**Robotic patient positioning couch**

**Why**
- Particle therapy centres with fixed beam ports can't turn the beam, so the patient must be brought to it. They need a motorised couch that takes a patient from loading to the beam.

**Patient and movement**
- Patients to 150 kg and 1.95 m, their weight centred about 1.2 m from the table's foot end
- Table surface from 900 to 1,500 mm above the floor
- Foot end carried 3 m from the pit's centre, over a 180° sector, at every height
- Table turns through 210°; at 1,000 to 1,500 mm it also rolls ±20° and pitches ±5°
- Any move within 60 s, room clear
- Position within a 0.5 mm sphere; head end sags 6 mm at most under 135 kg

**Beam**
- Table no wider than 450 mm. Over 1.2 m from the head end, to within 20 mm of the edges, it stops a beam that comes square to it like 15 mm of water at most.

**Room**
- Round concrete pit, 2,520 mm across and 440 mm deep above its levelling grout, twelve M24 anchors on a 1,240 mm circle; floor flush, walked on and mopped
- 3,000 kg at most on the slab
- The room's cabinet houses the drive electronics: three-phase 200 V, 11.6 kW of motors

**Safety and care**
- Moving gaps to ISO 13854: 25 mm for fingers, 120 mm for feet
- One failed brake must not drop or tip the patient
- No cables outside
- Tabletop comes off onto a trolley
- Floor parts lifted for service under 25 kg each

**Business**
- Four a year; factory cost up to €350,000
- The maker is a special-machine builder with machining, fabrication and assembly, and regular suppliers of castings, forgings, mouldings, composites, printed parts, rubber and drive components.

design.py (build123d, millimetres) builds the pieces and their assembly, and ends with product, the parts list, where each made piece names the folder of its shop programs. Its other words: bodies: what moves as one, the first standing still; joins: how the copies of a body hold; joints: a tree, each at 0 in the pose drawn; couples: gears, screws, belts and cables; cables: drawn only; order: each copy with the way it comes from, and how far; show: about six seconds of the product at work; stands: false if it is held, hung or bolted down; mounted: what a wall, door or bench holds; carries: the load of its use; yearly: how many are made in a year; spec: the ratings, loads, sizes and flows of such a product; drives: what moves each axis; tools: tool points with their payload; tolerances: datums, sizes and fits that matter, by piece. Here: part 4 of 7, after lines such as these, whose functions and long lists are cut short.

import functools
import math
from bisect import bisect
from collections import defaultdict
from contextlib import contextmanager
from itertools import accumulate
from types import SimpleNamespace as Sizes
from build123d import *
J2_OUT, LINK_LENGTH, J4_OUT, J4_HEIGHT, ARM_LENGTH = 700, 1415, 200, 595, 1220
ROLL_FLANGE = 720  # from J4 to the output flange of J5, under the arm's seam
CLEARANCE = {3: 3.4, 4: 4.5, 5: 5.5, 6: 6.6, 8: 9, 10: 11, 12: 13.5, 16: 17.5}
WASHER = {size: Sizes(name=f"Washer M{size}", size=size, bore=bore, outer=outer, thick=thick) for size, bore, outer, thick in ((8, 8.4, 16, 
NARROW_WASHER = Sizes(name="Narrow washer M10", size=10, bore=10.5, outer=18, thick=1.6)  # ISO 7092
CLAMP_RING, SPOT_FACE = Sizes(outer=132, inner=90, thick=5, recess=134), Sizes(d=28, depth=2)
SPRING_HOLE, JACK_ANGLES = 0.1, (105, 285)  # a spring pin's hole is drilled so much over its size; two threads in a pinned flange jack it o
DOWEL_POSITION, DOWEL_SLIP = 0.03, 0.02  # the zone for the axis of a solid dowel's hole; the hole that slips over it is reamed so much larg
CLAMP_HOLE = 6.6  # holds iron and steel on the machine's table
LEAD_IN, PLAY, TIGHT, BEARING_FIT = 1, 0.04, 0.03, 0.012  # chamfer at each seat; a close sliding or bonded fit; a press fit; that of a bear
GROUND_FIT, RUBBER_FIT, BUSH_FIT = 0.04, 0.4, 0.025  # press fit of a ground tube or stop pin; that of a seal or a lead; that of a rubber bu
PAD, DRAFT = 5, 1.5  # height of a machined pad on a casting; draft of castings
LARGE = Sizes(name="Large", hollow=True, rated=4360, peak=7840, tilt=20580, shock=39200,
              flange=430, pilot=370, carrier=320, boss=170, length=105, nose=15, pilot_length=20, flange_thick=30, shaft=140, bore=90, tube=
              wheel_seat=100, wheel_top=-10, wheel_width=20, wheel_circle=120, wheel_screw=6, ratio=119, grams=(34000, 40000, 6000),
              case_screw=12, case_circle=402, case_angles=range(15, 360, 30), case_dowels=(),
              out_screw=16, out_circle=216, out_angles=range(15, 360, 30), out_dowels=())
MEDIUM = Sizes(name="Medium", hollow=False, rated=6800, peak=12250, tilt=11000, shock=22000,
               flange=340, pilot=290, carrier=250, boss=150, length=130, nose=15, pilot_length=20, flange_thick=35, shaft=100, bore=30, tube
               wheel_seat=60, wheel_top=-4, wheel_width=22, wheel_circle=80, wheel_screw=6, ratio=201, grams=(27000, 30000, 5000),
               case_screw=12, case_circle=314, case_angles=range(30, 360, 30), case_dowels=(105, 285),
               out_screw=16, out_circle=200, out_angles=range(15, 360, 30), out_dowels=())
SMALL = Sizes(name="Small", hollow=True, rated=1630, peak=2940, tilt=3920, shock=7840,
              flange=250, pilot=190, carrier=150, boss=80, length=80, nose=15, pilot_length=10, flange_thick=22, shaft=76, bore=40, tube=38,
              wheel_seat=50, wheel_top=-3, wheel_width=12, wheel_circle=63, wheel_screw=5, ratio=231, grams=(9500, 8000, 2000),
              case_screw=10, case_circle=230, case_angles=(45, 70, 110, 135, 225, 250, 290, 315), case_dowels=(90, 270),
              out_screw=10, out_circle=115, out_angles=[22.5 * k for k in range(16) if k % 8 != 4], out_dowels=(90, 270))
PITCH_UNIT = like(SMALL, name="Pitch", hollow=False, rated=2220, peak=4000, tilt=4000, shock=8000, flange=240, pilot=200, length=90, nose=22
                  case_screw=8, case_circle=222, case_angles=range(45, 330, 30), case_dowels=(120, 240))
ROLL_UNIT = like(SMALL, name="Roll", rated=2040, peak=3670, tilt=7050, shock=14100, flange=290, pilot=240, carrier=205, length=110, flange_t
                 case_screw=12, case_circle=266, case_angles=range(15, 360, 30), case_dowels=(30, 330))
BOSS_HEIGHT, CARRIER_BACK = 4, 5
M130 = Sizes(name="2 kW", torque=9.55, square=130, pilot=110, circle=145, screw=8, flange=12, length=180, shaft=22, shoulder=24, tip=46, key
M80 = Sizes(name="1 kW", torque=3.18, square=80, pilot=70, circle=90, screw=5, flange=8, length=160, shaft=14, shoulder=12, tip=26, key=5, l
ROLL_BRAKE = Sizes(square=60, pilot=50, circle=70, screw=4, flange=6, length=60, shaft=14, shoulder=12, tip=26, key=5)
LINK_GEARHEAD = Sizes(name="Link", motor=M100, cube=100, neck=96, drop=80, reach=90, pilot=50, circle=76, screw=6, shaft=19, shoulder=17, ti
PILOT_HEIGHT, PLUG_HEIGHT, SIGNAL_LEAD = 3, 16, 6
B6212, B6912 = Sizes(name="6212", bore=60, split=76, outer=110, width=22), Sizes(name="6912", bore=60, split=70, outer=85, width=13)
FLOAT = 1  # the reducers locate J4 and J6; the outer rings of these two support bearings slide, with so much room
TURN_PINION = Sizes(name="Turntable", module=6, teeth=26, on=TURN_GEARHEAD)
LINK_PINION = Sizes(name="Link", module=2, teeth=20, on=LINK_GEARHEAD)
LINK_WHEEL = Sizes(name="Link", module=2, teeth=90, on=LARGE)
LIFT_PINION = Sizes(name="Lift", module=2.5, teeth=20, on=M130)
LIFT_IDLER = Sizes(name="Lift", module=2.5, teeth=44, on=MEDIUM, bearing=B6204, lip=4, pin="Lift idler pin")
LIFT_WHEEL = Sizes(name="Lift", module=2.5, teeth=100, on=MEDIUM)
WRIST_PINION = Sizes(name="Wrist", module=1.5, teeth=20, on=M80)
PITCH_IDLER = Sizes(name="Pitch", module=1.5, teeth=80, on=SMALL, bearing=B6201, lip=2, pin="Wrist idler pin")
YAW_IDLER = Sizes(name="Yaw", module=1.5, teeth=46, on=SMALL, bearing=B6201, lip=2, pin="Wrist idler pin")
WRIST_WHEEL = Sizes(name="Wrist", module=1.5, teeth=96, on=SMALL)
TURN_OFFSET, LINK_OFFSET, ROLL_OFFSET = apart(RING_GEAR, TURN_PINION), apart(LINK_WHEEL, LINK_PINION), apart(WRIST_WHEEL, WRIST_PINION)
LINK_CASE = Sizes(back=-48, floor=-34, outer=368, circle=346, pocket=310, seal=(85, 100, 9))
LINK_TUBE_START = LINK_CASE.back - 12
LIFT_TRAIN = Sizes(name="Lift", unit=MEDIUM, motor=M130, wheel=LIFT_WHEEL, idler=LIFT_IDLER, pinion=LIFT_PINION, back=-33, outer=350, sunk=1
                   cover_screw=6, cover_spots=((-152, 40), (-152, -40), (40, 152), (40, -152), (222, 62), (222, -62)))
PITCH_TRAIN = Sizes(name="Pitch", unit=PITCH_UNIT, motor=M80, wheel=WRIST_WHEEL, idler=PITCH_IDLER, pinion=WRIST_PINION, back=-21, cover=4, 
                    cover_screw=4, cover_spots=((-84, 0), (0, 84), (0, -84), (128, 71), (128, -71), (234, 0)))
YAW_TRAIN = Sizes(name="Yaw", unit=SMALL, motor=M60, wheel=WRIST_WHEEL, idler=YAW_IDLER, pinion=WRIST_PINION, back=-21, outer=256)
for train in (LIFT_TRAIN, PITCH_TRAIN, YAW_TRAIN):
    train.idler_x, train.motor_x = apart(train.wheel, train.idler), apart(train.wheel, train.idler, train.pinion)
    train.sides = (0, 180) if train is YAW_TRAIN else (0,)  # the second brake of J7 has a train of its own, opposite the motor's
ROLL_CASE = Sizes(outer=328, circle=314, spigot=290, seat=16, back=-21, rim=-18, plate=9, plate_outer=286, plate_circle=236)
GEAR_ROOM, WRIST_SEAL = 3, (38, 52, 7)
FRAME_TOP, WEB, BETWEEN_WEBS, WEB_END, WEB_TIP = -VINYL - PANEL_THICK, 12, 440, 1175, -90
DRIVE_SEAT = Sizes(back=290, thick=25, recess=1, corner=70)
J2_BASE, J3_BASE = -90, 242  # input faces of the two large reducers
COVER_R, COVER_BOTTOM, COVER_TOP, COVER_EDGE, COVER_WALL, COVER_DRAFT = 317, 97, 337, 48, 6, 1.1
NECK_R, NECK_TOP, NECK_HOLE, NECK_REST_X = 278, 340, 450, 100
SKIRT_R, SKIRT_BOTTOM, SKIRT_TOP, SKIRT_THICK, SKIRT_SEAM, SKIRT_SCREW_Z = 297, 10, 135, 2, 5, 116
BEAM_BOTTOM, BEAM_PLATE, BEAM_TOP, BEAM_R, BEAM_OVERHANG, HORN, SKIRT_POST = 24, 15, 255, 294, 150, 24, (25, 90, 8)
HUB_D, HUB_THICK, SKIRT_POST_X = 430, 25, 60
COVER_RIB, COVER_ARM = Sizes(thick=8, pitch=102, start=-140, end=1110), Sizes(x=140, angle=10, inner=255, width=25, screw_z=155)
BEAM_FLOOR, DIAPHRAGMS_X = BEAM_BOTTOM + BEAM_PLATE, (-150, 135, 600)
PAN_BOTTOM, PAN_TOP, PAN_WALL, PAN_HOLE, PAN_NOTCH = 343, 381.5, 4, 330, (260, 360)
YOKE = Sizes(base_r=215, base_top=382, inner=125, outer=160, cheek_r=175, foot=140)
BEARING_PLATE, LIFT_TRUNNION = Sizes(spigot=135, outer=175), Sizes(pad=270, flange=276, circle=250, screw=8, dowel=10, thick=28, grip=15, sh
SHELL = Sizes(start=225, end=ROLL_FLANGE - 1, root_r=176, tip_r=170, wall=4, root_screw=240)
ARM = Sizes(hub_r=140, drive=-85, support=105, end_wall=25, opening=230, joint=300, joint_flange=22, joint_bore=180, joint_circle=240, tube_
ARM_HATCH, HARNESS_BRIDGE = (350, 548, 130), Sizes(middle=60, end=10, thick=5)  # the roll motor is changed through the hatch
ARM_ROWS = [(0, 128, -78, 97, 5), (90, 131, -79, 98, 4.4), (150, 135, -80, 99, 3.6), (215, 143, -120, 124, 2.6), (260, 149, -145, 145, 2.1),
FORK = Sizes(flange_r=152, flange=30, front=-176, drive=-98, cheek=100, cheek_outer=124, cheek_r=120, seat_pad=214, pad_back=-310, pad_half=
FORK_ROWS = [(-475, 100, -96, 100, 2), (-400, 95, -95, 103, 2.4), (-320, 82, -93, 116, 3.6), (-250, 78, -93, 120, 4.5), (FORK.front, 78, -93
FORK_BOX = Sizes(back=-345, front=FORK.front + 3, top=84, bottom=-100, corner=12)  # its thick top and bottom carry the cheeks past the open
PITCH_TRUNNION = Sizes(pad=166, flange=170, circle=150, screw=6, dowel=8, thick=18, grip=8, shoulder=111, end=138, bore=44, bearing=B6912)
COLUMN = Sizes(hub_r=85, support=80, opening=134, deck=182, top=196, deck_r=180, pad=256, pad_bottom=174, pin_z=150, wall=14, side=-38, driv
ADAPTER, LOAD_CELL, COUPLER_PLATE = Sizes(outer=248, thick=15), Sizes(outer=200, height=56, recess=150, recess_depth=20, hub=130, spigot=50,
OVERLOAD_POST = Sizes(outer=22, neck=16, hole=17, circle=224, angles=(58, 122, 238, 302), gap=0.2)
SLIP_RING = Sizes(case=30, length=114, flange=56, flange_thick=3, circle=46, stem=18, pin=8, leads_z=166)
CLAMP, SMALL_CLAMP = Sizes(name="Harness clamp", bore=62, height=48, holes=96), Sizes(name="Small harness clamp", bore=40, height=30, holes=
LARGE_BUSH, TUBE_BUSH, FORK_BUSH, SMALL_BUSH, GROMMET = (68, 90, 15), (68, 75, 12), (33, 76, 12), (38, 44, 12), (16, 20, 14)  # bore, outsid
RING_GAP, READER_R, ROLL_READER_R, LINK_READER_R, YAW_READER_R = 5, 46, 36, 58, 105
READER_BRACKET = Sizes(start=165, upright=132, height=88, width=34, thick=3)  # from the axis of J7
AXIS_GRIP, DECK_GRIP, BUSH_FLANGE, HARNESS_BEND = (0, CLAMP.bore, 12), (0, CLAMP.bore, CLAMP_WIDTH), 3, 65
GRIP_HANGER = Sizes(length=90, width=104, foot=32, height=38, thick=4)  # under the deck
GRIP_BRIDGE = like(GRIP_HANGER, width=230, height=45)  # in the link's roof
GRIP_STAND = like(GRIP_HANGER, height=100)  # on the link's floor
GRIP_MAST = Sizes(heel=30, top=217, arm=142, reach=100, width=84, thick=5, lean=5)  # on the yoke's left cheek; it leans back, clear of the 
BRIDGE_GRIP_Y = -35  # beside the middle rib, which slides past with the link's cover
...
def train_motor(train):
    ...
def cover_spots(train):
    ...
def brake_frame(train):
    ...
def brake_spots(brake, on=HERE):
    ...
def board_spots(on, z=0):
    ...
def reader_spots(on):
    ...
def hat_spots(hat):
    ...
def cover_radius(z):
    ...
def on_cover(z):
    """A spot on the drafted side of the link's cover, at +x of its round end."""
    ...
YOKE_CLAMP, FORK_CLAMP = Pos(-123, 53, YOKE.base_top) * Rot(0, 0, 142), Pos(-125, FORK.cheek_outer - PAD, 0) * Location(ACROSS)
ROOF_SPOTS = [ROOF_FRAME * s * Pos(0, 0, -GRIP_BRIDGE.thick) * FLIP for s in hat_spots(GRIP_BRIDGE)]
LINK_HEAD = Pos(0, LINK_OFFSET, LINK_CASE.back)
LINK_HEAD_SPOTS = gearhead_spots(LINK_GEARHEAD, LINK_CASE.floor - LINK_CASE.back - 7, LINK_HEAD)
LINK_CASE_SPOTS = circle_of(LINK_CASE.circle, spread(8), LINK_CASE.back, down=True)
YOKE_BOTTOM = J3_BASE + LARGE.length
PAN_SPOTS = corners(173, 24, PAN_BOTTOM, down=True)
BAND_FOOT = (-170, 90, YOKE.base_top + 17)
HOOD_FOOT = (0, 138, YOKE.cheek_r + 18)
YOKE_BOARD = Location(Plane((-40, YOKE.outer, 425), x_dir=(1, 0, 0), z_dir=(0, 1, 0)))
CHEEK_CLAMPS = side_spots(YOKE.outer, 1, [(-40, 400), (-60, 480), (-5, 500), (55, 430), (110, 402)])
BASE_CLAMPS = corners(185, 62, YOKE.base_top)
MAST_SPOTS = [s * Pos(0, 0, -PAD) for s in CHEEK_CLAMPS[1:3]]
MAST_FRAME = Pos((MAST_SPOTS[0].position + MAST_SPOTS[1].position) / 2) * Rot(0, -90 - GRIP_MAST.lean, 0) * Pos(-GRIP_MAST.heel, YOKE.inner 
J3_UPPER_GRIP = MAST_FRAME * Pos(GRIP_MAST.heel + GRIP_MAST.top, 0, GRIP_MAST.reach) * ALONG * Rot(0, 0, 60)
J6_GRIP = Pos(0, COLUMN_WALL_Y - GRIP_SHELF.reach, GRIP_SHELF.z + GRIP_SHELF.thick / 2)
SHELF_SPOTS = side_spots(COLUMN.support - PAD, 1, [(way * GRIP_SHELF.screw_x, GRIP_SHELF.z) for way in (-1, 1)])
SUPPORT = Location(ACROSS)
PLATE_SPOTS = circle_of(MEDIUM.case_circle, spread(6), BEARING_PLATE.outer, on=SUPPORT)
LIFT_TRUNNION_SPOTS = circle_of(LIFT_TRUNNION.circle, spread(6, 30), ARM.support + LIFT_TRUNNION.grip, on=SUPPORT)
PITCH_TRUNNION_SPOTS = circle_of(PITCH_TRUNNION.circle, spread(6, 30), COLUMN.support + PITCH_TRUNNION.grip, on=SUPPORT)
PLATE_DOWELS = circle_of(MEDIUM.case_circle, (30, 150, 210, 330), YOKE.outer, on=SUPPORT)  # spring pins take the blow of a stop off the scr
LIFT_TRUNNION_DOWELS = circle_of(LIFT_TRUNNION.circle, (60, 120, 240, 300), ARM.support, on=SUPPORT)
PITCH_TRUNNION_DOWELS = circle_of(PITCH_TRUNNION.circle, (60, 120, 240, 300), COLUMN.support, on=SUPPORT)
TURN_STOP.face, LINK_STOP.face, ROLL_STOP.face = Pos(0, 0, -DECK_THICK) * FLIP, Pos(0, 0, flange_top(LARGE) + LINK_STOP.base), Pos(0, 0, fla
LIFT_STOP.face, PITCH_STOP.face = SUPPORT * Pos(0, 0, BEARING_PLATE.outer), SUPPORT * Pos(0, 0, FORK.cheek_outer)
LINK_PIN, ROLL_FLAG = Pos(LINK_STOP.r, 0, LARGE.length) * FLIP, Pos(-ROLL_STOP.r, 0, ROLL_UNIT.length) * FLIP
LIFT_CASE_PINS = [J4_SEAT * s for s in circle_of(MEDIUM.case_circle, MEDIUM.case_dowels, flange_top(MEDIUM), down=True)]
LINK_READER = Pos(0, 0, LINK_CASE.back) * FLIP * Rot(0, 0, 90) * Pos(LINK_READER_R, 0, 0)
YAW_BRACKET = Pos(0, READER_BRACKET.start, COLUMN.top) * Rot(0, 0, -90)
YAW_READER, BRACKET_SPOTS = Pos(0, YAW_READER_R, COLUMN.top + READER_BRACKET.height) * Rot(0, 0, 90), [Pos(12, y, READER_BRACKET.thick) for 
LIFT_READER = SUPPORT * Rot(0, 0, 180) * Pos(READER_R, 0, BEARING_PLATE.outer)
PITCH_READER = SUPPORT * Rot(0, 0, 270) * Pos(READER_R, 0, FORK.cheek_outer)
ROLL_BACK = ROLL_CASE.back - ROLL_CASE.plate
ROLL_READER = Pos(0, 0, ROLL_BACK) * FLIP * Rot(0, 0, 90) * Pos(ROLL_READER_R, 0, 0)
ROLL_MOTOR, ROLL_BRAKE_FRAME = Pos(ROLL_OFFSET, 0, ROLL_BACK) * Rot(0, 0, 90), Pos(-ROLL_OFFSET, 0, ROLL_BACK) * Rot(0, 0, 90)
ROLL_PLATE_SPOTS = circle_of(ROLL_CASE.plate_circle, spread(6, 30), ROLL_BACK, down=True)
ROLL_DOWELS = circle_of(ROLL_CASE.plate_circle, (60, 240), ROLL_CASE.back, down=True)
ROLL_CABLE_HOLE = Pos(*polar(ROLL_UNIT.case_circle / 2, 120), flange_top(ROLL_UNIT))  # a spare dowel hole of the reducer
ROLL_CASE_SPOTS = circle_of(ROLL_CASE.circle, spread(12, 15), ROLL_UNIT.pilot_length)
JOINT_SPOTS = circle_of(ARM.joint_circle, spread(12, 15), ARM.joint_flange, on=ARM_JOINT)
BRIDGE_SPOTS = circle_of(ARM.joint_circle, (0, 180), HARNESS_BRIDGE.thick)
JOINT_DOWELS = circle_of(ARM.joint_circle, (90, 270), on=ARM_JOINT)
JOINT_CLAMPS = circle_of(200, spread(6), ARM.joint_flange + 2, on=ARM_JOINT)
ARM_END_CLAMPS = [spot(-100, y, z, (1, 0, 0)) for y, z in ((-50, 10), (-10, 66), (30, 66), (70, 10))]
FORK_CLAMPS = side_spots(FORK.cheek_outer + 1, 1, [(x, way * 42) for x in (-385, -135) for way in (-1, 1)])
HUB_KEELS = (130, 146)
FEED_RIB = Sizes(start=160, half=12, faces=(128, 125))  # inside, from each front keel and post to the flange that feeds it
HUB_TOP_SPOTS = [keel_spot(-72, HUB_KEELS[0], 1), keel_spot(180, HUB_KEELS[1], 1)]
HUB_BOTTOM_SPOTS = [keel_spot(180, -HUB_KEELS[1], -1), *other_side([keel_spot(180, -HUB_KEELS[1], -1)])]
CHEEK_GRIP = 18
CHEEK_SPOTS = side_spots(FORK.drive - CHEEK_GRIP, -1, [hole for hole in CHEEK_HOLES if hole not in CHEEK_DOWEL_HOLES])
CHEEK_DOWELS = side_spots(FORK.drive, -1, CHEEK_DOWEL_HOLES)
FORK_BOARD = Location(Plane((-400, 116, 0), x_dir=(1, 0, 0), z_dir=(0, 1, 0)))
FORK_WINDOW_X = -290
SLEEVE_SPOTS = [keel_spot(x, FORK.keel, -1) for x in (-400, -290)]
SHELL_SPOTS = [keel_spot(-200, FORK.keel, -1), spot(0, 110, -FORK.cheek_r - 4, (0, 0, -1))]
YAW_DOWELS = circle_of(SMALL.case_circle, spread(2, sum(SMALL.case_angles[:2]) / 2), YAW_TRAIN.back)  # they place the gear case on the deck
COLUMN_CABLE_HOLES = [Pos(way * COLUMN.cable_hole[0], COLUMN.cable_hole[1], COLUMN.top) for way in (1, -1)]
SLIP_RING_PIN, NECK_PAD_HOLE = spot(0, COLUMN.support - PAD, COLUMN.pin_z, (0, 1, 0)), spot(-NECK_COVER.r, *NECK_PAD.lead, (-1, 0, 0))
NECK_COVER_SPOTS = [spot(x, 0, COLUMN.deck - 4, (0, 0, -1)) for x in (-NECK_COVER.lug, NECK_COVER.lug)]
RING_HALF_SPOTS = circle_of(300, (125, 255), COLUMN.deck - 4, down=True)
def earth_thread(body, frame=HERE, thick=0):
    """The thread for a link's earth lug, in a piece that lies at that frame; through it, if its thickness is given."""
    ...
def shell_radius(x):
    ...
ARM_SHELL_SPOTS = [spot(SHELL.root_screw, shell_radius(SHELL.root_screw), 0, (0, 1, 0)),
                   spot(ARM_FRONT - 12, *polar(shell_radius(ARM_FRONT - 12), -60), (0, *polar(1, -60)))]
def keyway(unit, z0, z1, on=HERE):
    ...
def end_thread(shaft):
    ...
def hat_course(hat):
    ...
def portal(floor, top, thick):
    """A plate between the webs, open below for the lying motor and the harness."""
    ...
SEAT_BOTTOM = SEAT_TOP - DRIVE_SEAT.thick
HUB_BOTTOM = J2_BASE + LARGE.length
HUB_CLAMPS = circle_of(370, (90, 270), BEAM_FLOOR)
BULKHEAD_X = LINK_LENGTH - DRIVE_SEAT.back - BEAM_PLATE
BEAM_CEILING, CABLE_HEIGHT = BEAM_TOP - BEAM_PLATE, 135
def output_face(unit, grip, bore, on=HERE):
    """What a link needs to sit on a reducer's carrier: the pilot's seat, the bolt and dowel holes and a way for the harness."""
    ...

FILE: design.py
def make_link_hub():
    with BuildPart() as hub:
        disc(HUB_D, BEAM_FLOOR - HUB_THICK, BEAM_FLOOR)
        disc(LARGE.carrier + 4, 0, HUB_BOTTOM, CUT)
        output_face(LARGE, BEAM_FLOOR - HUB_BOTTOM, LARGE_BUSH[1], Pos(0, 0, J2_BASE))
        drilled([Pos(0, 0, J2_BASE) * LINK_PIN], LINK_STOP.pin, HUB_THICK, -1)
        drilled(HUB_CLAMPS, CLAMP_HOLE, HUB_THICK)
    return hub.part


def make_link_web():
    with BuildPart() as web:
        block(-BEAM_OVERHANG, LINK_LENGTH + BEAM_OVERHANG, BEAM_FLOOR, BEAM_TOP, 0, BEAM_PLATE)
        drilled([Pos(LINK_LENGTH + 28, 58, BEAM_PLATE)], 16, BEAM_PLATE)  # for the lead between the strip plugs
        for x in (LINK_LENGTH - NECK_REST_X, LINK_LENGTH + NECK_REST_X):  # horns carry the cover's neck
            block(x - HORN / 2, x + HORN / 2, BEAM_TOP, NECK_TOP - COVER_WALL, 0, BEAM_PLATE)
    return web.part


def make_diaphragm():
    with BuildPart() as web:
        block(-BETWEEN_WEBS / 2, BETWEEN_WEBS / 2, BEAM_FLOOR, BEAM_CEILING, 0, BEAM_PLATE)
        drilled([Pos(0, CABLE_HEIGHT, BEAM_PLATE)], 130, BEAM_PLATE)
    return web.part


def make_bulkhead():
    return portal(BEAM_FLOOR, BEAM_CEILING, BEAM_PLATE)


def make_seat_prop():
    half = BETWEEN_WEBS / 2 - DRIVE_SEAT.corner
    with BuildPart() as prop:
        block(-half, half, BEAM_FLOOR, J3_BASE + SEAT_BOTTOM, 0, BEAM_PLATE)
    return prop.part


def make_cover_post():
    with BuildPart() as post:  # carries the tail of the cover
        block(-HORN / 2, HORN / 2, BEAM_FLOOR, NECK_TOP - COVER_WALL, 0, BEAM_PLATE)
    return post.part


def make_cover_arm():
    """Stands on the beam's floor and reaches over the skirt to the cover's side."""
    inner, outer, screw = COVER_ARM.inner, COVER_ARM.inner + COVER_ARM.width, Rot(-90, 0, 0) * on_cover(COVER_ARM.screw_z)
    low, high = (COVER_ARM.screw_z + way * COVER_ARM.width / 2 for way in (-1, 1))
    with BuildPart() as arm:
        with BuildSketch():
            Polygon((inner, BEAM_FLOOR), (outer, BEAM_FLOOR), (outer, low), *((cover_radius(z) - COVER_WALL - 0.1, z) for z in (low, high)), (inner, high), align=None)
        extrude(amount=BEAM_PLATE / 2, both=True)
        tapped([screw], 5, 13, COVER_WALL)
    return arm.part


def make_link_roof():
    with BuildPart() as roof:
        block(-BEAM_OVERHANG, BULKHEAD_X + BEAM_PLATE, -BETWEEN_WEBS / 2, BETWEEN_WEBS / 2, 0, BEAM_PLATE)
        disc(260, 0, BEAM_PLATE, CUT)
        plate(window(240, 510, -110, 110, 60), 0, BEAM_PLATE, CUT)
        plate(window(BULKHEAD_X - 290, BULKHEAD_X - 15, -175, 175, 20), 0, BEAM_PLATE, CUT)  # the motor goes in here
        tapped(within(Pos(0, 0, -BEAM_CEILING), ROOF_SPOTS), 6, BEAM_PLATE, GRIP_BRIDGE.thick, blind=False)
    return roof.part


def make_skirt_post():
    width, height, thick = SKIRT_POST
    with BuildPart() as post:
        block(-width / 2, width / 2, BEAM_BOTTOM - SKIRT_SCREW_Z, BEAM_FLOOR + height - SKIRT_SCREW_Z, -thick, 0)
        tapped([HERE], 5, thick, blind=False)
    return post.part


# ================================================================ brackets for the grips of J2, J3 and J6
def grip_hat(hat, grip_x=0):
    with BuildPart() as bracket:
        folded(hat_course(hat), hat.thick, hat.length)
        drilled([Pos(grip_x, 0, hat.height)], AXIS_GRIP[1], hat.thick)
        cleared(hat_spots(hat), 6, hat.thick)
    return bracket.part


def make_grip_hanger():
    return grip_hat(GRIP_HANGER)


def make_grip_bridge():
    return grip_hat(GRIP_BRIDGE, BRIDGE_GRIP_Y)


def make_grip_stand():
    return grip_hat(GRIP_STAND)


def mast_course():
    low, top = GRIP_MAST.thick / 2, GRIP_MAST.heel + GRIP_MAST.top - GRIP_MAST.thick / 2
    return [(0, low), (top, low), (top, GRIP_MAST.arm)]


def make_grip_mast():
    local = MAST_FRAME.inverse()
    with BuildPart() as mast:
        folded(mast_course(), GRIP_MAST.thick, GRIP_MAST.width)
        drilled([local * J3_UPPER_GRIP], AXIS_GRIP[1], GRIP_MAST.thick)
        tapped(within(local, MAST_SPOTS), 6, GRIP_MAST.thick, YOKE.outer - PAD - YOKE.inner, blind=False)
    return mast.part


def shelf_outline():
    with BuildSketch() as outline:
        Circle(GRIP_SHELF.r)
        Rectangle(2 * GRIP_SHELF.r, GRIP_SHELF.reach, align=(Align.CENTER, Align.MIN))
    return outline.sketch


def make_grip_shelf():
    with BuildPart() as shelf:
        plate(shelf_outline(), -GRIP_SHELF.thick, 0)
        drilled([HERE], COLUMN_GRIP[1], GRIP_SHELF.thick)
        tapped(within(J6_GRIP.inverse(), SHELF_SPOTS), GRIP_SHELF.screw, 13, COLUMN.wall)
    return shelf.part


# ================================================================ stops
def arc_slot(radius, start, end, width):
    with BuildSketch() as outline:
        SlotArc(Edge.make_circle(radius, start_angle=start, end_angle=end), width)
    return outline.sketch


def stop_slot(stop, turn=0):
    """A pin or lug runs in this arc, and meets its ends at the stop's angles."""
    play = math.degrees(SLOT_PLAY / stop.r)
    return arc_slot(stop.r, turn + stop.ends[0] + play, turn + stop.ends[1] - play, stop.pin + 2 * SLOT_PLAY)


def stop_pin(diameter, length):
    """Tempered to 45 HRC, so that a blow doesn't snap it."""
    with BuildPart() as pin:
        disc(diameter + GROUND_FIT, 0, length)
        chamfer(pin.edges().filter_by(GeomType.CIRCLE), LEAD_IN)
    return pin.part


def make_link_stop_pin():
    return stop_pin(LINK_STOP.pin, LINK_STOP.length)


def make_long_stop_pin():
    return stop_pin(STOP_PIN.d, STOP_PIN.long)


def make_medium_stop_pin():
    return stop_pin(STOP_PIN.d, STOP_PIN.medium)


def make_short_stop_pin():
    return stop_pin(STOP_PIN.d, STOP_PIN.short)


def stop_foot(stop):
    """The foot of a stop block lies on a reducer's flange, under some of its screws."""
    return Rot(0, 0, stop.middle - stop.half) * sector(stop.inner, stop.outer, 2 * stop.half)


def make_link_stop():
    stop, foot, floor = LINK_STOP, stop_foot(LINK_STOP), flange_top(LARGE)
    with BuildPart() as stop_block:
        plate(foot, floor, floor + stop.base)
        with BuildSketch() as lug:
            add(foot)
            Rectangle(3 * stop.r, 2 * stop.lug, mode=KEEP)
            with Locations(*[Rot(0, 0, angle) * Pos(stop.r - stop.pin / 2, 0) for angle in stop.ends]):
                SlotCenterToCenter(stop.pin, stop.pin + 2 * SLOT_PLAY, mode=CUT)
        plate(lug.sketch, floor + stop.base, stop.top)
        cleared(stop_screws(stop), LARGE.case_screw, stop.base)
        tapped(switch_spots(stop), 6, 10)
    return stop_block.part


def make_roll_stop():
    stop, floor = ROLL_STOP, flange_top(ROLL_UNIT)
    with BuildPart() as stop_block:
        plate(stop_foot(stop), floor, floor + stop.base)
        plate(arc_slot(stop.r, -stop.lug, stop.lug, stop.pin), floor + stop.base, stop.top)
        cleared(stop_screws(stop), ROLL_UNIT.case_screw, stop.base)
        drilled(case_dowels(ROLL_UNIT), ROLL_UNIT.case_screw + SPRING_HOLE, stop.base, -ROLL_UNIT.flange_thick - stop.base)  # the reducer's pins run on into the block
    return stop_block.part


# ================================================================ gears and gear cases
def pinion(gear):
    with BuildPart() as part:
        with BuildSketch(Plane.XY.offset(gear.on.shoulder)) as outline:
            add(teeth(gear))
            fillet(outline.vertices().sort_by_distance((0, 0, 0))[:2 * gear.teeth], 0.45 * gear.module)
        extrude(amount=gear.on.tip - gear.on.shoulder)
        disc(gear.on.shaft, 0, gear.on.tip, CUT)
        keyway(gear.on, 0, gear.on.tip)
    return part.part

def wheel(gear):
    unit = gear.on
    with BuildPart() as part:
        plate(teeth(gear), unit.wheel_top - unit.wheel_width, unit.wheel_top)
        disc(unit.wheel_seat, -50, 0, CUT)
        disc(unit.wheel_circle + 2 * unit.wheel_screw + 2, -50, wheel_spots(unit)[0].position.Z, CUT)
        cleared(wheel_spots(unit), unit.wheel_screw, unit.wheel_width)
    return part.part


def idler(gear):
    unit, bearing = gear.on, gear.bearing
    with BuildPart() as part:
        plate(teeth(gear), unit.wheel_top - unit.wheel_width, unit.wheel_top)
        disc(bearing.outer - 4, -50, 0, CUT)
        disc(bearing.outer - BEARING_FIT, -50, unit.wheel_top - gear.lip, CUT)
    return part.part


def train_floor(unit):
    return unit.wheel_top + 2


def pin_foot(gear):
    return gear.bearing.bore - 2


def idler_pin(gear):
    bearing, floor, collar = gear.bearing, train_floor(gear.on), gear.on.wheel_top - gear.lip
    end, foot, top = collar - bearing.width + 0.3, pin_foot(gear) + TIGHT, gear.on.pilot_length - 1
    with BuildPart() as pin:
        turned([(0, end), (bearing.bore - 1, end), (bearing.bore, end + 0.5), (bearing.bore, collar), (bearing.bore + 5, collar), (bearing.bore + 5, floor),
                (foot, floor), (foot, top - 0.5), (foot - 1, top), (0, top)])
        tapped([Pos(0, 0, end) * FLIP], *end_thread(bearing.bore))
    return pin.part


def make_turntable_pinion():
    return pinion(TURN_PINION)


def make_link_pinion():
    return pinion(LINK_PINION)


def make_lift_pinion():
    return pinion(LIFT_PINION)


def make_wrist_pinion():
    return pinion(WRIST_PINION)


def make_link_wheel():
    return wheel(LINK_WHEEL)


def make_lift_wheel():
    return wheel(LIFT_WHEEL)


def make_wrist_wheel():
    return wheel(WRIST_WHEEL)


def make_lift_idler():
    return idler(LIFT_IDLER)


def make_pitch_idler():
    return idler(PITCH_IDLER)


def make_yaw_idler():
    return idler(YAW_IDLER)


def make_lift_idler_pin():
    return idler_pin(LIFT_IDLER)


def make_wrist_idler_pin():
    return idler_pin(PITCH_IDLER)


def cable_tube(unit, start):
    """Turns with the carrier, and keeps the harness off the fast input shaft."""
    top, bore = unit.length + BOSS_HEIGHT, unit.tube - (10 if unit is LARGE else 5)
    with BuildPart() as tube:
        turned([(bore, start), (unit.tube - 1, start), (unit.tube, start + 1), (unit.tube, top - 32), (unit.tube + GROUND_FIT, top - 31), (unit.tube + GROUND_FIT, top), (bore, top)])
    return tube.part


def make_large_cable_tube():
    return cable_tube(LARGE, LINK_TUBE_START)


def make_small_cable_tube():
    return cable_tube(SMALL, YAW_TRAIN.back - 21)


def make_roll_cable_tube():
    return cable_tube(ROLL_UNIT, ROLL_BACK - 12)


def seal_seat(seal, thick, on):
    """A shaft seal's seat in the outer face of a wall."""
    seat(seal[1], seal[2], on)
    drilled([on], seal[0] + 6, thick)


def make_link_gear_case():
    spigot = pilot_for(LARGE.carrier + 2)
    with BuildPart() as case:
        disc(LINK_CASE.outer, LINK_CASE.back, 0)
        disc(spigot, 0, CARRIER_BACK - 1)
        disc(LINK_CASE.pocket, LINK_CASE.floor, CARRIER_BACK, CUT)
        seal_seat(LINK_CASE.seal, 20, Pos(0, 0, LINK_CASE.back) * FLIP)
        seat(LINK_GEARHEAD.pilot, 20, LINK_HEAD * FLIP)
        cleared(LINK_HEAD_SPOTS, LINK_GEARHEAD.screw, 10, 10)
        cleared(LINK_CASE_SPOTS, 8, -LINK_CASE.back)
        tapped(reader_spots(LINK_READER), 3, 9, 8)
    return case.part


def gear_rooms(train):
    return [(x, tip_diameter(gear) + 2 * GEAR_ROOM) for x, gear in ((0, train.wheel), (train.idler_x, train.idler), (train.motor_x, train.pinion))]


def motor_mount(motor, on, thread, blind=True):
    """A standard servo flange: pilot seat and four threads."""
    seat(motor.pilot, PILOT_HEIGHT + 1, on * FLIP)
    tapped(motor_spots(motor, on), motor.screw, thread, motor.flange, blind)


def reducer_mount(unit, thread):
    tapped(case_spots(unit), unit.case_screw, thread, unit.flange_thick)
    drilled(case_dowels(unit), unit.case_screw + SPRING_HOLE, 16)


def train_case(train, outline):
    """The room for a train of three gears, with the reducer and the motor side by side on its front."""
    unit, front = train.unit, train.unit.pilot_length
    plate(outline, train.back, front)
    seat(unit.pilot, front - train_floor(unit) + 0.3, Pos(0, 0, front))  # it breaks through into the idler's room
    for side in (Rot(0, 0, angle) for angle in train.sides):
        for x, across in gear_rooms(train):
            disc(across, train.back, train_floor(unit) if x == train.idler_x else front, CUT, side * Pos(x, 0, 0))
        motor_mount(train.motor, side * train_motor(train), 15 if train is LIFT_TRAIN else 11)
        disc(pin_foot(train.idler), train.back, front, CUT, side * Pos(train.idler_x, 0, 0))
    if train is not YAW_TRAIN:
        tapped(cover_spots(train), train.cover_screw, 2 * train.cover_screw + 2, train.cover)


LIFT_CASE_SPOTS = circle_of(MEDIUM.case_circle, MEDIUM.case_angles, LIFT_TRAIN.back + LIFT_TRAIN.sunk, down=True)
CHEEK = J6_SEAT.inverse()


def lift_case_outline():
    tail = LIFT_TRAIN.motor_x + M130.square / 2 - 10
    return around((0, 0, LIFT_TRAIN.outer / 2), (tail, -55, 15), (tail, 55, 15))


def round_with_tail(radius, tail):
    with BuildSketch() as outline:
        Circle(radius)
        add(tail)
        fillet([v for v in outline.vertices() if abs(math.hypot(v.X, v.Y) - radius) < 0.1 and abs(v.Y) > 1], 12)
    return outline.sketch


def pitch_case_outline():
    return round_with_tail(FORK.cheek_r, around((0, 0, 98), (-FORK.pad_back - 12, 12 - FORK.pad_half, 12), (-FORK.pad_back - 12, FORK.pad_half - 12, 12)))


def yaw_case_outline():
    return round_with_tail(YAW_TRAIN.outer / 2, centred(2 * YAW_TRAIN.motor_x + 66, 92, 20))


def make_lift_gear_case():
    with BuildPart() as case:
        train_case(LIFT_TRAIN, lift_case_outline())
        cleared(LIFT_CASE_SPOTS, MEDIUM.case_screw, 50, LIFT_TRAIN.sunk, WASHER[MEDIUM.case_screw])
    return case.part


def make_pitch_gear_case():
    with BuildPart() as case:  # also the fork's right cheek
        train_case(PITCH_TRAIN, pitch_case_outline())
        reducer_mount(PITCH_UNIT, 16)
        cleared(within(CHEEK, CHEEK_SPOTS), 10, CHEEK_GRIP, PITCH_UNIT.pilot_length - PITCH_TRAIN.back - CHEEK_GRIP, NARROW_WASHER)
        drilled(within(CHEEK, CHEEK_DOWELS), 10 + DOWEL_SLIP, 31, -31)
        tapped(within(CHEEK, other_side(SHELL_SPOTS[1:])), 4, 11, 3.9)
    return case.part


def make_yaw_gear_case():
    thick = SMALL.pilot_length - YAW_TRAIN.back
    with BuildPart() as case:
        train_case(YAW_TRAIN, yaw_case_outline())
        cleared(case_spots(SMALL), SMALL.case_screw, flange_top(SMALL) - YAW_TRAIN.back)
        drilled(case_dowels(SMALL), SMALL.case_screw + SPRING_HOLE, thick)
        drilled(YAW_DOWELS, SMALL.case_screw + DOWEL_SLIP, thick, -thick)
    return case.part


def train_cover(train, outline):
    with BuildPart() as cover:
        plate(outline, train.back - train.cover, train.back)
        disc(train.cover_hole, -50, 0, CUT)
        cleared(cover_spots(train), train.cover_screw, train.cover)
        tapped(brake_spots(train.brake, brake_frame(train)), train.brake.screw, train.cover, train.brake.flange, blind=False)
    return cover.part


def make_lift_gear_cover():
    return train_cover(LIFT_TRAIN, around((0, 0, MEDIUM.flange / 2 - 2), (LIFT_TRAIN.motor_x, 0, 55)))


def make_pitch_gear_cover():
    middle = (PITCH_TRAIN.idler_x, 0, 80)
    return train_cover(PITCH_TRAIN, around((0, 0, 92), middle, (PITCH_TRAIN.motor_x, 0, 36), middle))


ROLL_ROOMS = [(x, tip_diameter(gear) + 2 * GEAR_ROOM) for x, gear in ((0, WRIST_WHEEL), (ROLL_OFFSET, WRIST_PINION), (-ROLL_OFFSET, WRIST_PINION))]


def make_roll_gear_case():
    front = ROLL_UNIT.pilot_length
    with BuildPart() as case:
        disc(ROLL_CASE.outer + 2, ROLL_CASE.rim, front)
        disc(pilot_for(ROLL_CASE.spigot), ROLL_CASE.back, ROLL_CASE.rim)
        for x, across in ROLL_ROOMS:
            disc(across, ROLL_CASE.back, 0, CUT, Pos(x, 0, 0))
        seat(ROLL_UNIT.pilot, front + 0.5, Pos(0, 0, front))
        reducer_mount(ROLL_UNIT, 21)
        cleared(ROLL_CASE_SPOTS, 8, front - ROLL_CASE.rim)
        tapped(ROLL_PLATE_SPOTS, 6, 14, ROLL_CASE.plate)
        drilled(ROLL_DOWELS, 6 - TIGHT, 14)
        drilled([ROLL_CABLE_HOLE], 9, 80)
    return case.part


def make_roll_motor_plate():
    with BuildPart() as mount:
        disc(ROLL_CASE.plate_outer, ROLL_BACK, ROLL_CASE.back)
        seal_seat(WRIST_SEAL, ROLL_CASE.plate, Pos(0, 0, ROLL_BACK) * FLIP)
        for unit, frame in ((M80, ROLL_MOTOR), (ROLL_BRAKE, ROLL_BRAKE_FRAME)):
            motor_mount(unit, frame, ROLL_CASE.plate, blind=False)
            disc(ROLL_ROOMS[1][1], 0, ROLL_CASE.plate, CUT, frame)
        cleared(ROLL_PLATE_SPOTS, 6, ROLL_CASE.plate)
        drilled(ROLL_DOWELS, 6 + DOWEL_SLIP, ROLL_CASE.plate, -ROLL_CASE.plate)
        drilled([ROLL_CABLE_HOLE], 9, 80)
        tapped(reader_spots(ROLL_READER), 3, ROLL_CASE.plate, 8, blind=False)
        earth_thread("arm", J5_SEAT, ROLL_CASE.plate)
    return mount.part


# ================================================================ shoulder yoke
YOKE_AXIS = Pos(J4_OUT, 0, J4_HEIGHT) * SUPPORT
YOKE_GRIP = YOKE.base_top - YOKE_BOTTOM


def yoke_cheek():
    """The cheek from the side, on the lift axis."""
    foot = J4_HEIGHT - YOKE.base_top
    with BuildSketch() as outline:
        add(window(-70, 70, -YOKE.cheek_r, 0, 10))  # a flat top, on which the yoke stands to be milled
        add(around((0, 0, YOKE.cheek_r - 2), (YOKE.foot - J4_OUT - 10, foot + 10, 10), (10 - YOKE.foot - J4_OUT, foot + 10, 10)))
        add(window(-400, M130.square / 2 + 8 - LIFT_TRAIN.motor_x, -150, M130.square / 2 + 8, 20), mode=CUT)  # the lift motor passes here
    return outline.sketch


def yoke_casting():
    with BuildPart() as yoke:
        disc(2 * YOKE.base_r, YOKE_BOTTOM, YOKE.base_top)
        block(-300, 300, PAD - YOKE.outer, YOKE.outer - PAD, 0, YOKE.base_top, KEEP)
        for y in (YOKE.inner, PAD - YOKE.outer):
            plate(yoke_cheek(), y, y + YOKE.outer - PAD - YOKE.inner, on=YOKE_AXIS)
        for side in (HERE, FLIP):
            disc(MEDIUM.flange + 2, YOKE.inner, YOKE.outer, on=YOKE_AXIS * side)
        posts(board_spots(YOKE_BOARD), 12, PAD + 1, 0, 5)
    return yoke.part


def make_shoulder_yoke():
    nose = Pos(J4_OUT, 0, J4_HEIGHT)
    with BuildPart() as yoke:
        add(yoke_casting())
        output_face(LARGE, YOKE_GRIP, LARGE_BUSH[1], Pos(0, 0, J3_BASE))
        drilled([Pos(0, 0, J3_BASE) * LINK_PIN], LINK_STOP.pin, YOKE_GRIP)
        earth_thread("shoulder")
        for side in (HERE, FLIP):
            seat(MEDIUM.pilot, YOKE.outer - YOKE.inner, YOKE_AXIS * side * Pos(0, 0, YOKE.outer))
        tapped([nose * J4_SEAT * s * FLIP for s in case_spots(MEDIUM)], MEDIUM.case_screw, 28)
        drilled(within(nose, LIFT_CASE_PINS), MEDIUM.case_screw + SPRING_HOLE, 22)
        tapped(within(nose, PLATE_SPOTS), 10, 21, BEARING_PLATE.outer - YOKE.outer)
        drilled(within(nose, PLATE_DOWELS), 10 + SPRING_HOLE, 17)
        tapped(board_spots(YOKE_BOARD), 3, 8)
        tapped(clamp_spots(SMALL_CLAMP, YOKE_CLAMP), 6, 11, 4)
        tapped(PAN_SPOTS, 5, 12, PAN_WALL)
        tapped([Pos(*BAND_FOOT), *other_side([Pos(*BAND_FOOT)])], 5, 12, BAND_FOOT[2] - YOKE.base_top)
        tapped(within(nose, [Pos(*HOOD_FOOT), *other_side([Pos(*HOOD_FOOT)])]), 5, 8.5, HOOD_FOOT[2] - YOKE.cheek_r)
        drilled(CHEEK_CLAMPS, CLAMP_HOLE, 2 * YOKE.outer)
        drilled(BASE_CLAMPS, CLAMP_HOLE, YOKE_GRIP)
    return yoke.part


def make_bearing_plate():
    """On the lift axis; z is the shoulder's y."""
    local = SUPPORT.inverse()
    with BuildPart() as housing:
        disc(MEDIUM.flange, YOKE.outer, BEARING_PLATE.outer)
        disc(MEDIUM.pilot - PLAY, BEARING_PLATE.spigot, YOKE.outer)
        seat(B6212.outer + PLAY, B6212.width + FLOAT, Pos(0, 0, BEARING_PLATE.spigot) * FLIP)
        disc(B6212.split + 2, 0, BEARING_PLATE.outer, CUT)
        for turn in (0, 180):
            plate(stop_slot(LIFT_STOP, turn), 0, BEARING_PLATE.outer, CUT)
        cleared(within(local, PLATE_SPOTS), 10, BEARING_PLATE.outer - YOKE.outer)
        drilled(within(local, PLATE_DOWELS), 10 + SPRING_HOLE, BEARING_PLATE.outer - YOKE.outer, YOKE.outer - BEARING_PLATE.outer)
        tapped(circle_of(MEDIUM.case_circle, JACK_ANGLES, BEARING_PLATE.outer), 8, BEARING_PLATE.outer - YOKE.outer, blind=False)
        tapped(block_switch_screws(within(local, switch_spots(LIFT_STOP))), 3, 9.5, BLOCK_SWITCH.face)
        tapped(reader_spots(local * LIFT_READER), 3, 9, 8)
    return housing.part


def pin_spots(stop, top):
    return fanned(stop.r, (0, 180), Pos(0, 0, top))


def trunnion_clamps(stop, top):
    return fanned(stop.r, (60, 240), Pos(0, 0, top))


def trunnion(sizes, face, opening, spots, dowel_spots, stop):
    """The stub axle opposite a reducer; it closes the hub's opening."""
    journal, pilot, top = sizes.bearing.bore + BEARING_FIT, opening - PLAY, face + sizes.thick
    with BuildPart() as axle:
        turned([(sizes.bore, face - 3), (pilot - 1, face - 3), (pilot, face - 2.5), (pilot, face), (sizes.flange, face), (sizes.flange, top),
                (sizes.bearing.split - 1, top), (sizes.bearing.split - 1, sizes.shoulder), (journal, sizes.shoulder), (journal, sizes.end - 1), (journal - 2, sizes.end),
                (sizes.bore + 4, sizes.end), (sizes.bore, sizes.end - 2)])
        cleared(within(SUPPORT.inverse(), spots), sizes.screw, sizes.grip, sizes.thick - sizes.grip)
        drilled(within(SUPPORT.inverse(), dowel_spots), sizes.dowel + SPRING_HOLE, sizes.thick, -sizes.thick)
        tapped(circle_of(sizes.circle, JACK_ANGLES, top), sizes.screw, sizes.thick, blind=False)
        drilled(pin_spots(stop, top), stop.pin, sizes.thick + 3)
        drilled(trunnion_clamps(stop, top), CLAMP_HOLE, sizes.thick + 3)
    return axle.part


def make_lift_trunnion():
    return trunnion(LIFT_TRUNNION, ARM.support, ARM.opening, LIFT_TRUNNION_SPOTS, LIFT_TRUNNION_DOWELS, LIFT_STOP)


def make_pitch_trunnion():
    return trunnion(PITCH_TRUNNION, COLUMN.support, COLUMN.opening, PITCH_TRUNNION_SPOTS, PITCH_TRUNNION_DOWELS, PITCH_STOP)


# ================================================================ lift arm
HUB_WINDOW = SUPPORT * Rot(0, 0, 167) * Location(Plane((0, 0, 0), x_dir=(0, 0, 1), z_dir=(1, 0, 0)))


def hub_outside():
    with BuildPart() as hub:
        add(cast_body(ARM_ROWS))
        turned([(0, ARM.drive + PAD), (2 * ARM.hub_r - 5, ARM.drive + PAD), (2 * ARM.hub_r, 0), (2 * ARM.hub_r - 5, ARM.support - PAD), (0, ARM.support - PAD)], on=SUPPORT)
        turned([(0, ARM.drive), (MEDIUM.carrier + 6, ARM.drive), (MEDIUM.carrier + 10, ARM.drive + 2 * PAD), (2 * ARM.hub_r - 8, ARM.support - 2 * PAD),
                (LIFT_TRUNNION.pad, ARM.support), (0, ARM.support)], on=SUPPORT)
        turned([(0, ARM.joint - 30), (2 * ARM.tube_r - 6, ARM.joint - 30), (2 * ARM.tube_r + 4, ARM.joint - 22), (2 * ARM.tube_r + 4, ARM.joint), (0, ARM.joint)], on=ALONG)
        block(-ARM.hub_r - 1, -100, ARM.drive + PAD, 80, -5, 78)  # the hub stands on this pad to be milled
        keel(-86, -30, 90, HUB_KEELS[0], ARM.drive + PAD)  # like the pad, it runs on into the drive wall, which feeds it
        keel(160, 200, 120, HUB_KEELS[1])
        keel(160, 200, -HUB_KEELS[1], -120)
        posts([ARM_SHELL_SPOTS[0], *other_side(ARM_SHELL_SPOTS[:1])], 16, 50, SHELL.wall + 0.2, 5)
    return hub.part


def hub_room():
    with BuildPart() as room:
        add(cast_body(ARM_ROWS[:-1], ARM.wall, end=10))
        disc(2 * ARM.hub_r - 24, ARM.drive, ARM.support, on=SUPPORT)
        for y0, y1 in ((ARM.drive - 10, ARM.drive + ARM.end_wall + SPOT_FACE.depth), (ARM.support - ARM.end_wall, ARM.support + 10)):
            disc(2 * ARM.hub_r - 20, y0, y1, CUT, SUPPORT)
        for angle, face in zip(spread(4), 2 * FEED_RIB.faces):
            block(FEED_RIB.start, ARM.joint, -FEED_RIB.half, FEED_RIB.half, face, ARM.tube_r, CUT, Rot(angle, 0, 0))
        disc(ARM.joint_bore, ARM.joint - 60, ARM.joint + 5, on=ALONG)
        disc(ARM.opening - 8, 0, ARM.support + 5, on=SUPPORT)
        plate(window(-40, 60, -82, 82, 25), 90, ARM.hub_r + 5, on=HUB_WINDOW)  # the harness comes in here, clear of the edges from stop to stop
    return room.part


HUB_SPOTS = within(J4_SEAT, output_spots(MEDIUM, ARM.end_wall))


def make_arm_hub():
    with BuildPart() as hub:
        add(hub_outside())
        add(hub_room(), mode=CUT)
        output_face(MEDIUM, ARM.end_wall, 0, J4_SEAT)
        spot_faced(HUB_SPOTS)
        seat(ARM.opening, ARM.end_wall, SUPPORT * Pos(0, 0, ARM.support))
        tapped(LIFT_TRUNNION_SPOTS, LIFT_TRUNNION.screw, 17, LIFT_TRUNNION.grip)
        drilled(LIFT_TRUNNION_DOWELS, LIFT_TRUNNION.dowel + SPRING_HOLE, 18)
        tapped(JOINT_SPOTS, 10, 22, ARM.joint_flange)
        drilled(JOINT_DOWELS, 10 - TIGHT, 15)
        drilled(ARM_END_CLAMPS, CLAMP_HOLE, 2 * ARM.tube_r)
        tapped(HUB_TOP_SPOTS + other_side(HUB_TOP_SPOTS) + HUB_BOTTOM_SPOTS, 4, 10, 4)
        tapped([ARM_SHELL_SPOTS[0], *other_side(ARM_SHELL_SPOTS[:1])], 4, 10, SHELL.wall + 0.2)
    return hub.part


def tube_outside():
    flange = ARM_FRONT - 24
    with BuildPart() as tube:
        rim = [(2 * (shell_radius(x) - SHELL.wall) - 0.1, x) for x in (flange, ARM_FRONT)]
        turned([(0, ARM.joint), (2 * ARM.tube_r, ARM.joint), (2 * ARM.tube_r, flange - 18), *rim, (0, ARM_FRONT)], on=ALONG)
    return tube.part

def tube_room():
    bore, heel = 2 * (ARM.tube_r - ARM.wall), ARM.joint + ARM.joint_flange + SPOT_FACE.depth
    relief = ARM.joint_circle - 20
    with BuildPart() as room:
        turned([(0, ARM.joint - 5), (relief, ARM.joint - 5), (relief, ARM.joint + PAD), (ARM.joint_bore, ARM.joint + PAD), (ARM.joint_bore, heel), (bore - 10, heel), (bore, heel + 5),
                (bore, ARM_FRONT + 5), (0, ARM_FRONT + 5)], on=ALONG)
        plate(window(*ARM_HATCH[:2], -ARM_HATCH[2] / 2, ARM_HATCH[2] / 2, 25), -ARM.tube_r - 5, -100)
    return room.part


def make_arm_tube():
    with BuildPart() as tube:
        add(tube_outside())
        add(tube_room(), mode=CUT)
        seat(ROLL_CASE.spigot, ROLL_CASE.seat, Pos(ARM_FRONT, 0, 0) * ALONG)
        cleared(JOINT_SPOTS, 10, ARM.joint_flange)
        spot_faced(JOINT_SPOTS)
        drilled(JOINT_DOWELS, 10 + DOWEL_SLIP, ARM.joint_flange + SPOT_FACE.depth, -ARM.joint_flange - SPOT_FACE.depth)
        drilled(JOINT_CLAMPS, CLAMP_HOLE, 30)
        tapped(within(J5_SEAT, ROLL_CASE_SPOTS), 8, 18, ROLL_UNIT.pilot_length - ROLL_CASE.rim)
        tapped([ARM_SHELL_SPOTS[1], *other_side(ARM_SHELL_SPOTS[1:])], 4, 10, SHELL.wall)
    return tube.part


def make_harness_bridge():
    """Holds the harness in the middle of the arm."""
    reach, end, middle = ARM.joint_circle / 2, HARNESS_BRIDGE.end, (0, 0, HARNESS_BRIDGE.middle)
    with BuildPart() as bridge:
        plate(around((-reach, 0, end), middle, (reach, 0, end), middle), 0, HARNESS_BRIDGE.thick)
        disc(LARGE_BUSH[1], 0, HARNESS_BRIDGE.thick, CUT)
        cleared(BRIDGE_SPOTS, 10, HARNESS_BRIDGE.thick)
    return bridge.part


# ================================================================ wrist
# Both castings are heat-treated to T6 before they are machined, and their M10 threads are two diameters long.
FORK_START = ROLL_FLANGE - ARM_LENGTH
ROLL_SLOT_DEPTH = ROLL_STOP.top - ROLL_UNIT.length + 2
PITCH_MOTOR_WINDOW = (-PITCH_TRAIN.motor_x - 62, -PITCH_TRAIN.motor_x + 53, -43, 43, 25)


def fork_cheek():
    root, corner = FORK.front - 10, FORK_BOX.corner
    return around((0, 0, FORK.cheek_r), (root, -FORK_BOX.bottom - corner - PAD, corner), (root, corner + PAD - FORK_BOX.top, corner))


def fork_outside():
    cheek_top = FORK.cheek_outer - PAD
    with BuildPart() as fork:
        add(cast_body(FORK_ROWS))
        turned([(0, FORK_START), (2 * FORK.flange_r, FORK_START), (2 * FORK.flange_r, FORK_START + ROLL_SLOT_DEPTH + 6), (190, FORK_START + FORK.flange + 5), (0, FORK_START + FORK.flange + 5)], on=ALONG)
        split(bisect_by=ACROSS.offset(FORK.drive + 1))  # the fork lies on its pads to be milled
        split(bisect_by=ACROSS.offset(FORK.cheek_outer), keep=Keep.BOTTOM)
        drafted(ACROSS * window(FORK_BOX.back, FORK_BOX.front, -FORK_BOX.top, -FORK_BOX.bottom, FORK_BOX.corner), FORK.drive, cheek_top)
        plate(fork_cheek(), FORK.cheek, cheek_top, on=SUPPORT)
        turned([(0, cheek_top), (FORK.seat_pad + 4, cheek_top), (FORK.seat_pad, FORK.cheek_outer), (0, FORK.cheek_outer)], on=SUPPORT)
        keel(-420, FORK.front - 4, FORK.keel, -72)
        posts(board_spots(FORK_BOARD), 12, 24, 0, 5)
    return fork.part


def fork_room():
    with BuildPart() as room:
        add(cast_body(FORK_ROWS, FORK.wall, start=-5 - SPOT_FACE.depth, end=12))
        block(FORK.pad_back - 10, 0, -150, FORK.drive + 31, -100, 100, CUT)  # metal for the cheek's screws
        block(FORK.front - 30, 0, FORK.cheek, 150, -100, 100, CUT)
        plate(window(-410, FORK.front + 20, FORK.wall - ARM.keel, ARM.keel - FORK.wall, 8), FORK.keel + 15, -60)  # the keel is hollow
        plate(window(-PITCH_TRAIN.motor_x - 72, FORK.front + 30, -46, 46, 10), FORK.drive - 5, 0, on=SUPPORT)  # the pitch motor passes here
        disc(64, 0, FORK.cheek_outer + 5, on=Pos(FORK_WINDOW_X, 0, 0) * SUPPORT)  # the harness leaves here
    return room.part


def make_wrist_fork():
    with BuildPart() as fork:
        add(fork_outside())
        add(fork_room(), mode=CUT)
        output_face(ROLL_UNIT, FORK.flange, FORK_BUSH[1], J5_OUTPUT)
        spot_faced([J5_OUTPUT * Pos(0, 0, ROLL_UNIT.length + FORK.flange)], CLAMP_RING.recess)
        drilled([J5_OUTPUT * ROLL_FLAG], ROLL_STOP.flag - TIGHT, 16)
        plate(stop_slot(ROLL_STOP), ROLL_UNIT.length, ROLL_UNIT.length + ROLL_SLOT_DEPTH, CUT, J5_OUTPUT)
        seat(B6912.outer + PLAY, B6912.width + FLOAT, SUPPORT * Pos(0, 0, FORK.cheek_outer))
        disc(B6912.outer - 6, 0, FORK.cheek_outer, CUT, SUPPORT)
        for turn in (0, 180):
            plate(stop_slot(PITCH_STOP, turn), FORK.cheek - 1, FORK.cheek_outer, CUT, SUPPORT)
        tapped(block_switch_screws(switch_spots(PITCH_STOP)), 3, 9.5, BLOCK_SWITCH.face)
        earth_thread("wrist")
        plate(window(*PITCH_MOTOR_WINDOW), FORK.cheek - 4, FORK.cheek_outer, CUT, SUPPORT)  # the pitch motor is unscrewed and drawn out here
        tapped(clamp_spots(SMALL_CLAMP, FORK_CLAMP), 6, 11, 4)
        tapped(reader_spots(PITCH_READER), 3, 9, 8)
        tapped(board_spots(FORK_BOARD), 3, 8)
        tapped(CHEEK_SPOTS, 10, 23, CHEEK_GRIP)
        drilled(CHEEK_DOWELS, 10 - TIGHT, 15)
        tapped(SLEEVE_SPOTS + SHELL_SPOTS[:1] + other_side(SLEEVE_SPOTS + SHELL_SPOTS[:1]), 4, 10, 4)
        tapped(SHELL_SPOTS[1:], 4, 11, 3.9)
        drilled(FORK_CLAMPS, CLAMP_HOLE, 2 * FORK.cheek_outer)
    return fork.part


COLUMN_WINDOWS = [Pos(x, 0, 125) * SUPPORT for x in (45, -45)]


def column_outline(wall=0):
    """The column from the side; y runs downward."""
    top, half = wall - COLUMN.top + 12, COLUMN.riser - 10
    return around((0, 0, COLUMN.hub_r - wall), (wall - half, top, 10), (half - wall, top, 10))


def column_outside():
    with BuildPart() as column:
        plate(column_outline(), COLUMN.side, COLUMN.support - PAD, on=SUPPORT)
        disc(PITCH_TRUNNION.pad, 0, COLUMN.support, on=SUPPORT)
        turned([(0, COLUMN.deck), (2 * COLUMN.deck_r - 1, COLUMN.deck), (2 * COLUMN.deck_r, COLUMN.top), (0, COLUMN.top)])
        turned([(0, COLUMN.pad_bottom), (COLUMN.pad - 2, COLUMN.pad_bottom), (COLUMN.pad, COLUMN.deck), (0, COLUMN.deck)])  # metal for the reducer's screws
    return column.part


def column_room():
    with BuildPart() as room:
        plate(column_outline(COLUMN.wall), COLUMN.side + COLUMN.wall, COLUMN.support - PAD - COLUMN.wall, on=SUPPORT)
        disc(2 * COLUMN.hub_r - 10, COLUMN.side, COLUMN_DRIVE + COLUMN.drive_wall + SPOT_FACE.depth, CUT, SUPPORT)
        disc(COLUMN.opening - 8, 0, COLUMN.support + 5, on=SUPPORT)
        for at in COLUMN_WINDOWS:  # for the leads of the yaw motor and of its second brake
            disc(50, 0, COLUMN.support + 5, on=at)
    return room.part


def make_column_housing():
    with BuildPart() as column:
        add(column_outside())
        add(column_room(), mode=CUT)
        disc(PITCH_UNIT.carrier + 4, COLUMN.side, COLUMN_DRIVE, CUT, SUPPORT)
        output_face(PITCH_UNIT, COLUMN.drive_wall, 0, J6_SEAT)
        spot_faced([J6_SEAT * Pos(0, 0, PITCH_UNIT.length + COLUMN.drive_wall)], CLAMP_RING.recess - 1)
        seat(COLUMN.opening, 22, SUPPORT * Pos(0, 0, COLUMN.support))
        tapped(PITCH_TRUNNION_SPOTS, PITCH_TRUNNION.screw, 14, PITCH_TRUNNION.grip)
        drilled(PITCH_TRUNNION_DOWELS, PITCH_TRUNNION.dowel + SPRING_HOLE, 16)
        earth_thread("column", thick=COLUMN.drive_wall - BOSS_HEIGHT - 1)
        seal_seat(WRIST_SEAL, 20, Pos(0, 0, COLUMN.top))
        deck, pad = COLUMN.top - COLUMN.deck, COLUMN.top - COLUMN.pad_bottom
        tapped(within(J7_SEAT, case_spots(SMALL)), SMALL.case_screw, pad, flange_top(SMALL) - YAW_TRAIN.back, blind=False)
        drilled(within(J7_SEAT, YAW_DOWELS), SMALL.case_screw - TIGHT, pad)
        drilled([SLIP_RING_PIN], SLIP_RING.pin - TIGHT, COLUMN.wall)
        cleared(SHELF_SPOTS, GRIP_SHELF.screw, COLUMN.wall)
        tapped(within(YAW_BRACKET, BRACKET_SPOTS), 5, deck, READER_BRACKET.thick, blind=False)
        drilled(COLUMN_CABLE_HOLES, GROMMET[1], deck)
        tapped(NECK_COVER_SPOTS + RING_HALF_SPOTS + within(Rot(0, 0, 180), RING_HALF_SPOTS), 4, deck, 4, blind=False)
    return column.part


def make_clamp_ring():
    """Spreads the load of the screws on a wrist reducer's carrier over the aluminium."""
    with BuildPart() as ring:
        disc(CLAMP_RING.outer, 0, CLAMP_RING.thick)
        disc(CLAMP_RING.inner, 0, CLAMP_RING.thick, CUT)
        cleared(circle_of(SMALL.out_circle, SMALL.out_angles, CLAMP_RING.thick), SMALL.out_screw, CLAMP_RING.thick)
    return ring.part


def bracket_course():
    sizes = READER_BRACKET
    low, high, upright = sizes.thick / 2, sizes.height - sizes.thick / 2, sizes.start - sizes.upright
    return [(0, low), (upright, low), (upright, high), (sizes.start - YAW_READER_R + 3, high)]


def make_reader_bracket():
    """Stands on the column's deck, and holds the read head of J7 beside the carrier."""
    with BuildPart() as bracket:
        folded(bracket_course(), READER_BRACKET.thick, READER_BRACKET.width)
        cleared(BRACKET_SPOTS, 5, READER_BRACKET.thick)
        tapped(reader_spots(YAW_BRACKET.inverse() * YAW_READER), 3, READER_BRACKET.thick, 8, blind=False)
    return bracket.part


OVERLOAD_TOP = LOAD_CELL.height + COUPLER_PLATE.thick + OVERLOAD_POST.gap


def make_overload_post():
    """The coupler plate floats between its shoulder and its washer. It meets them at about 4 kN m, and should the cell break, the posts hold the table."""
    post, shoulder = OVERLOAD_POST, LOAD_CELL.height - OVERLOAD_POST.gap
    with BuildPart() as sleeve:
        turned([(CLEARANCE[10], 0), (post.outer, 0), (post.outer, shoulder), (post.neck, shoulder), (post.neck, OVERLOAD_TOP - 0.3), (post.neck - 0.6, OVERLOAD_TOP), (CLEARANCE[10], OVERLOAD_TOP)])
    return sleeve.part
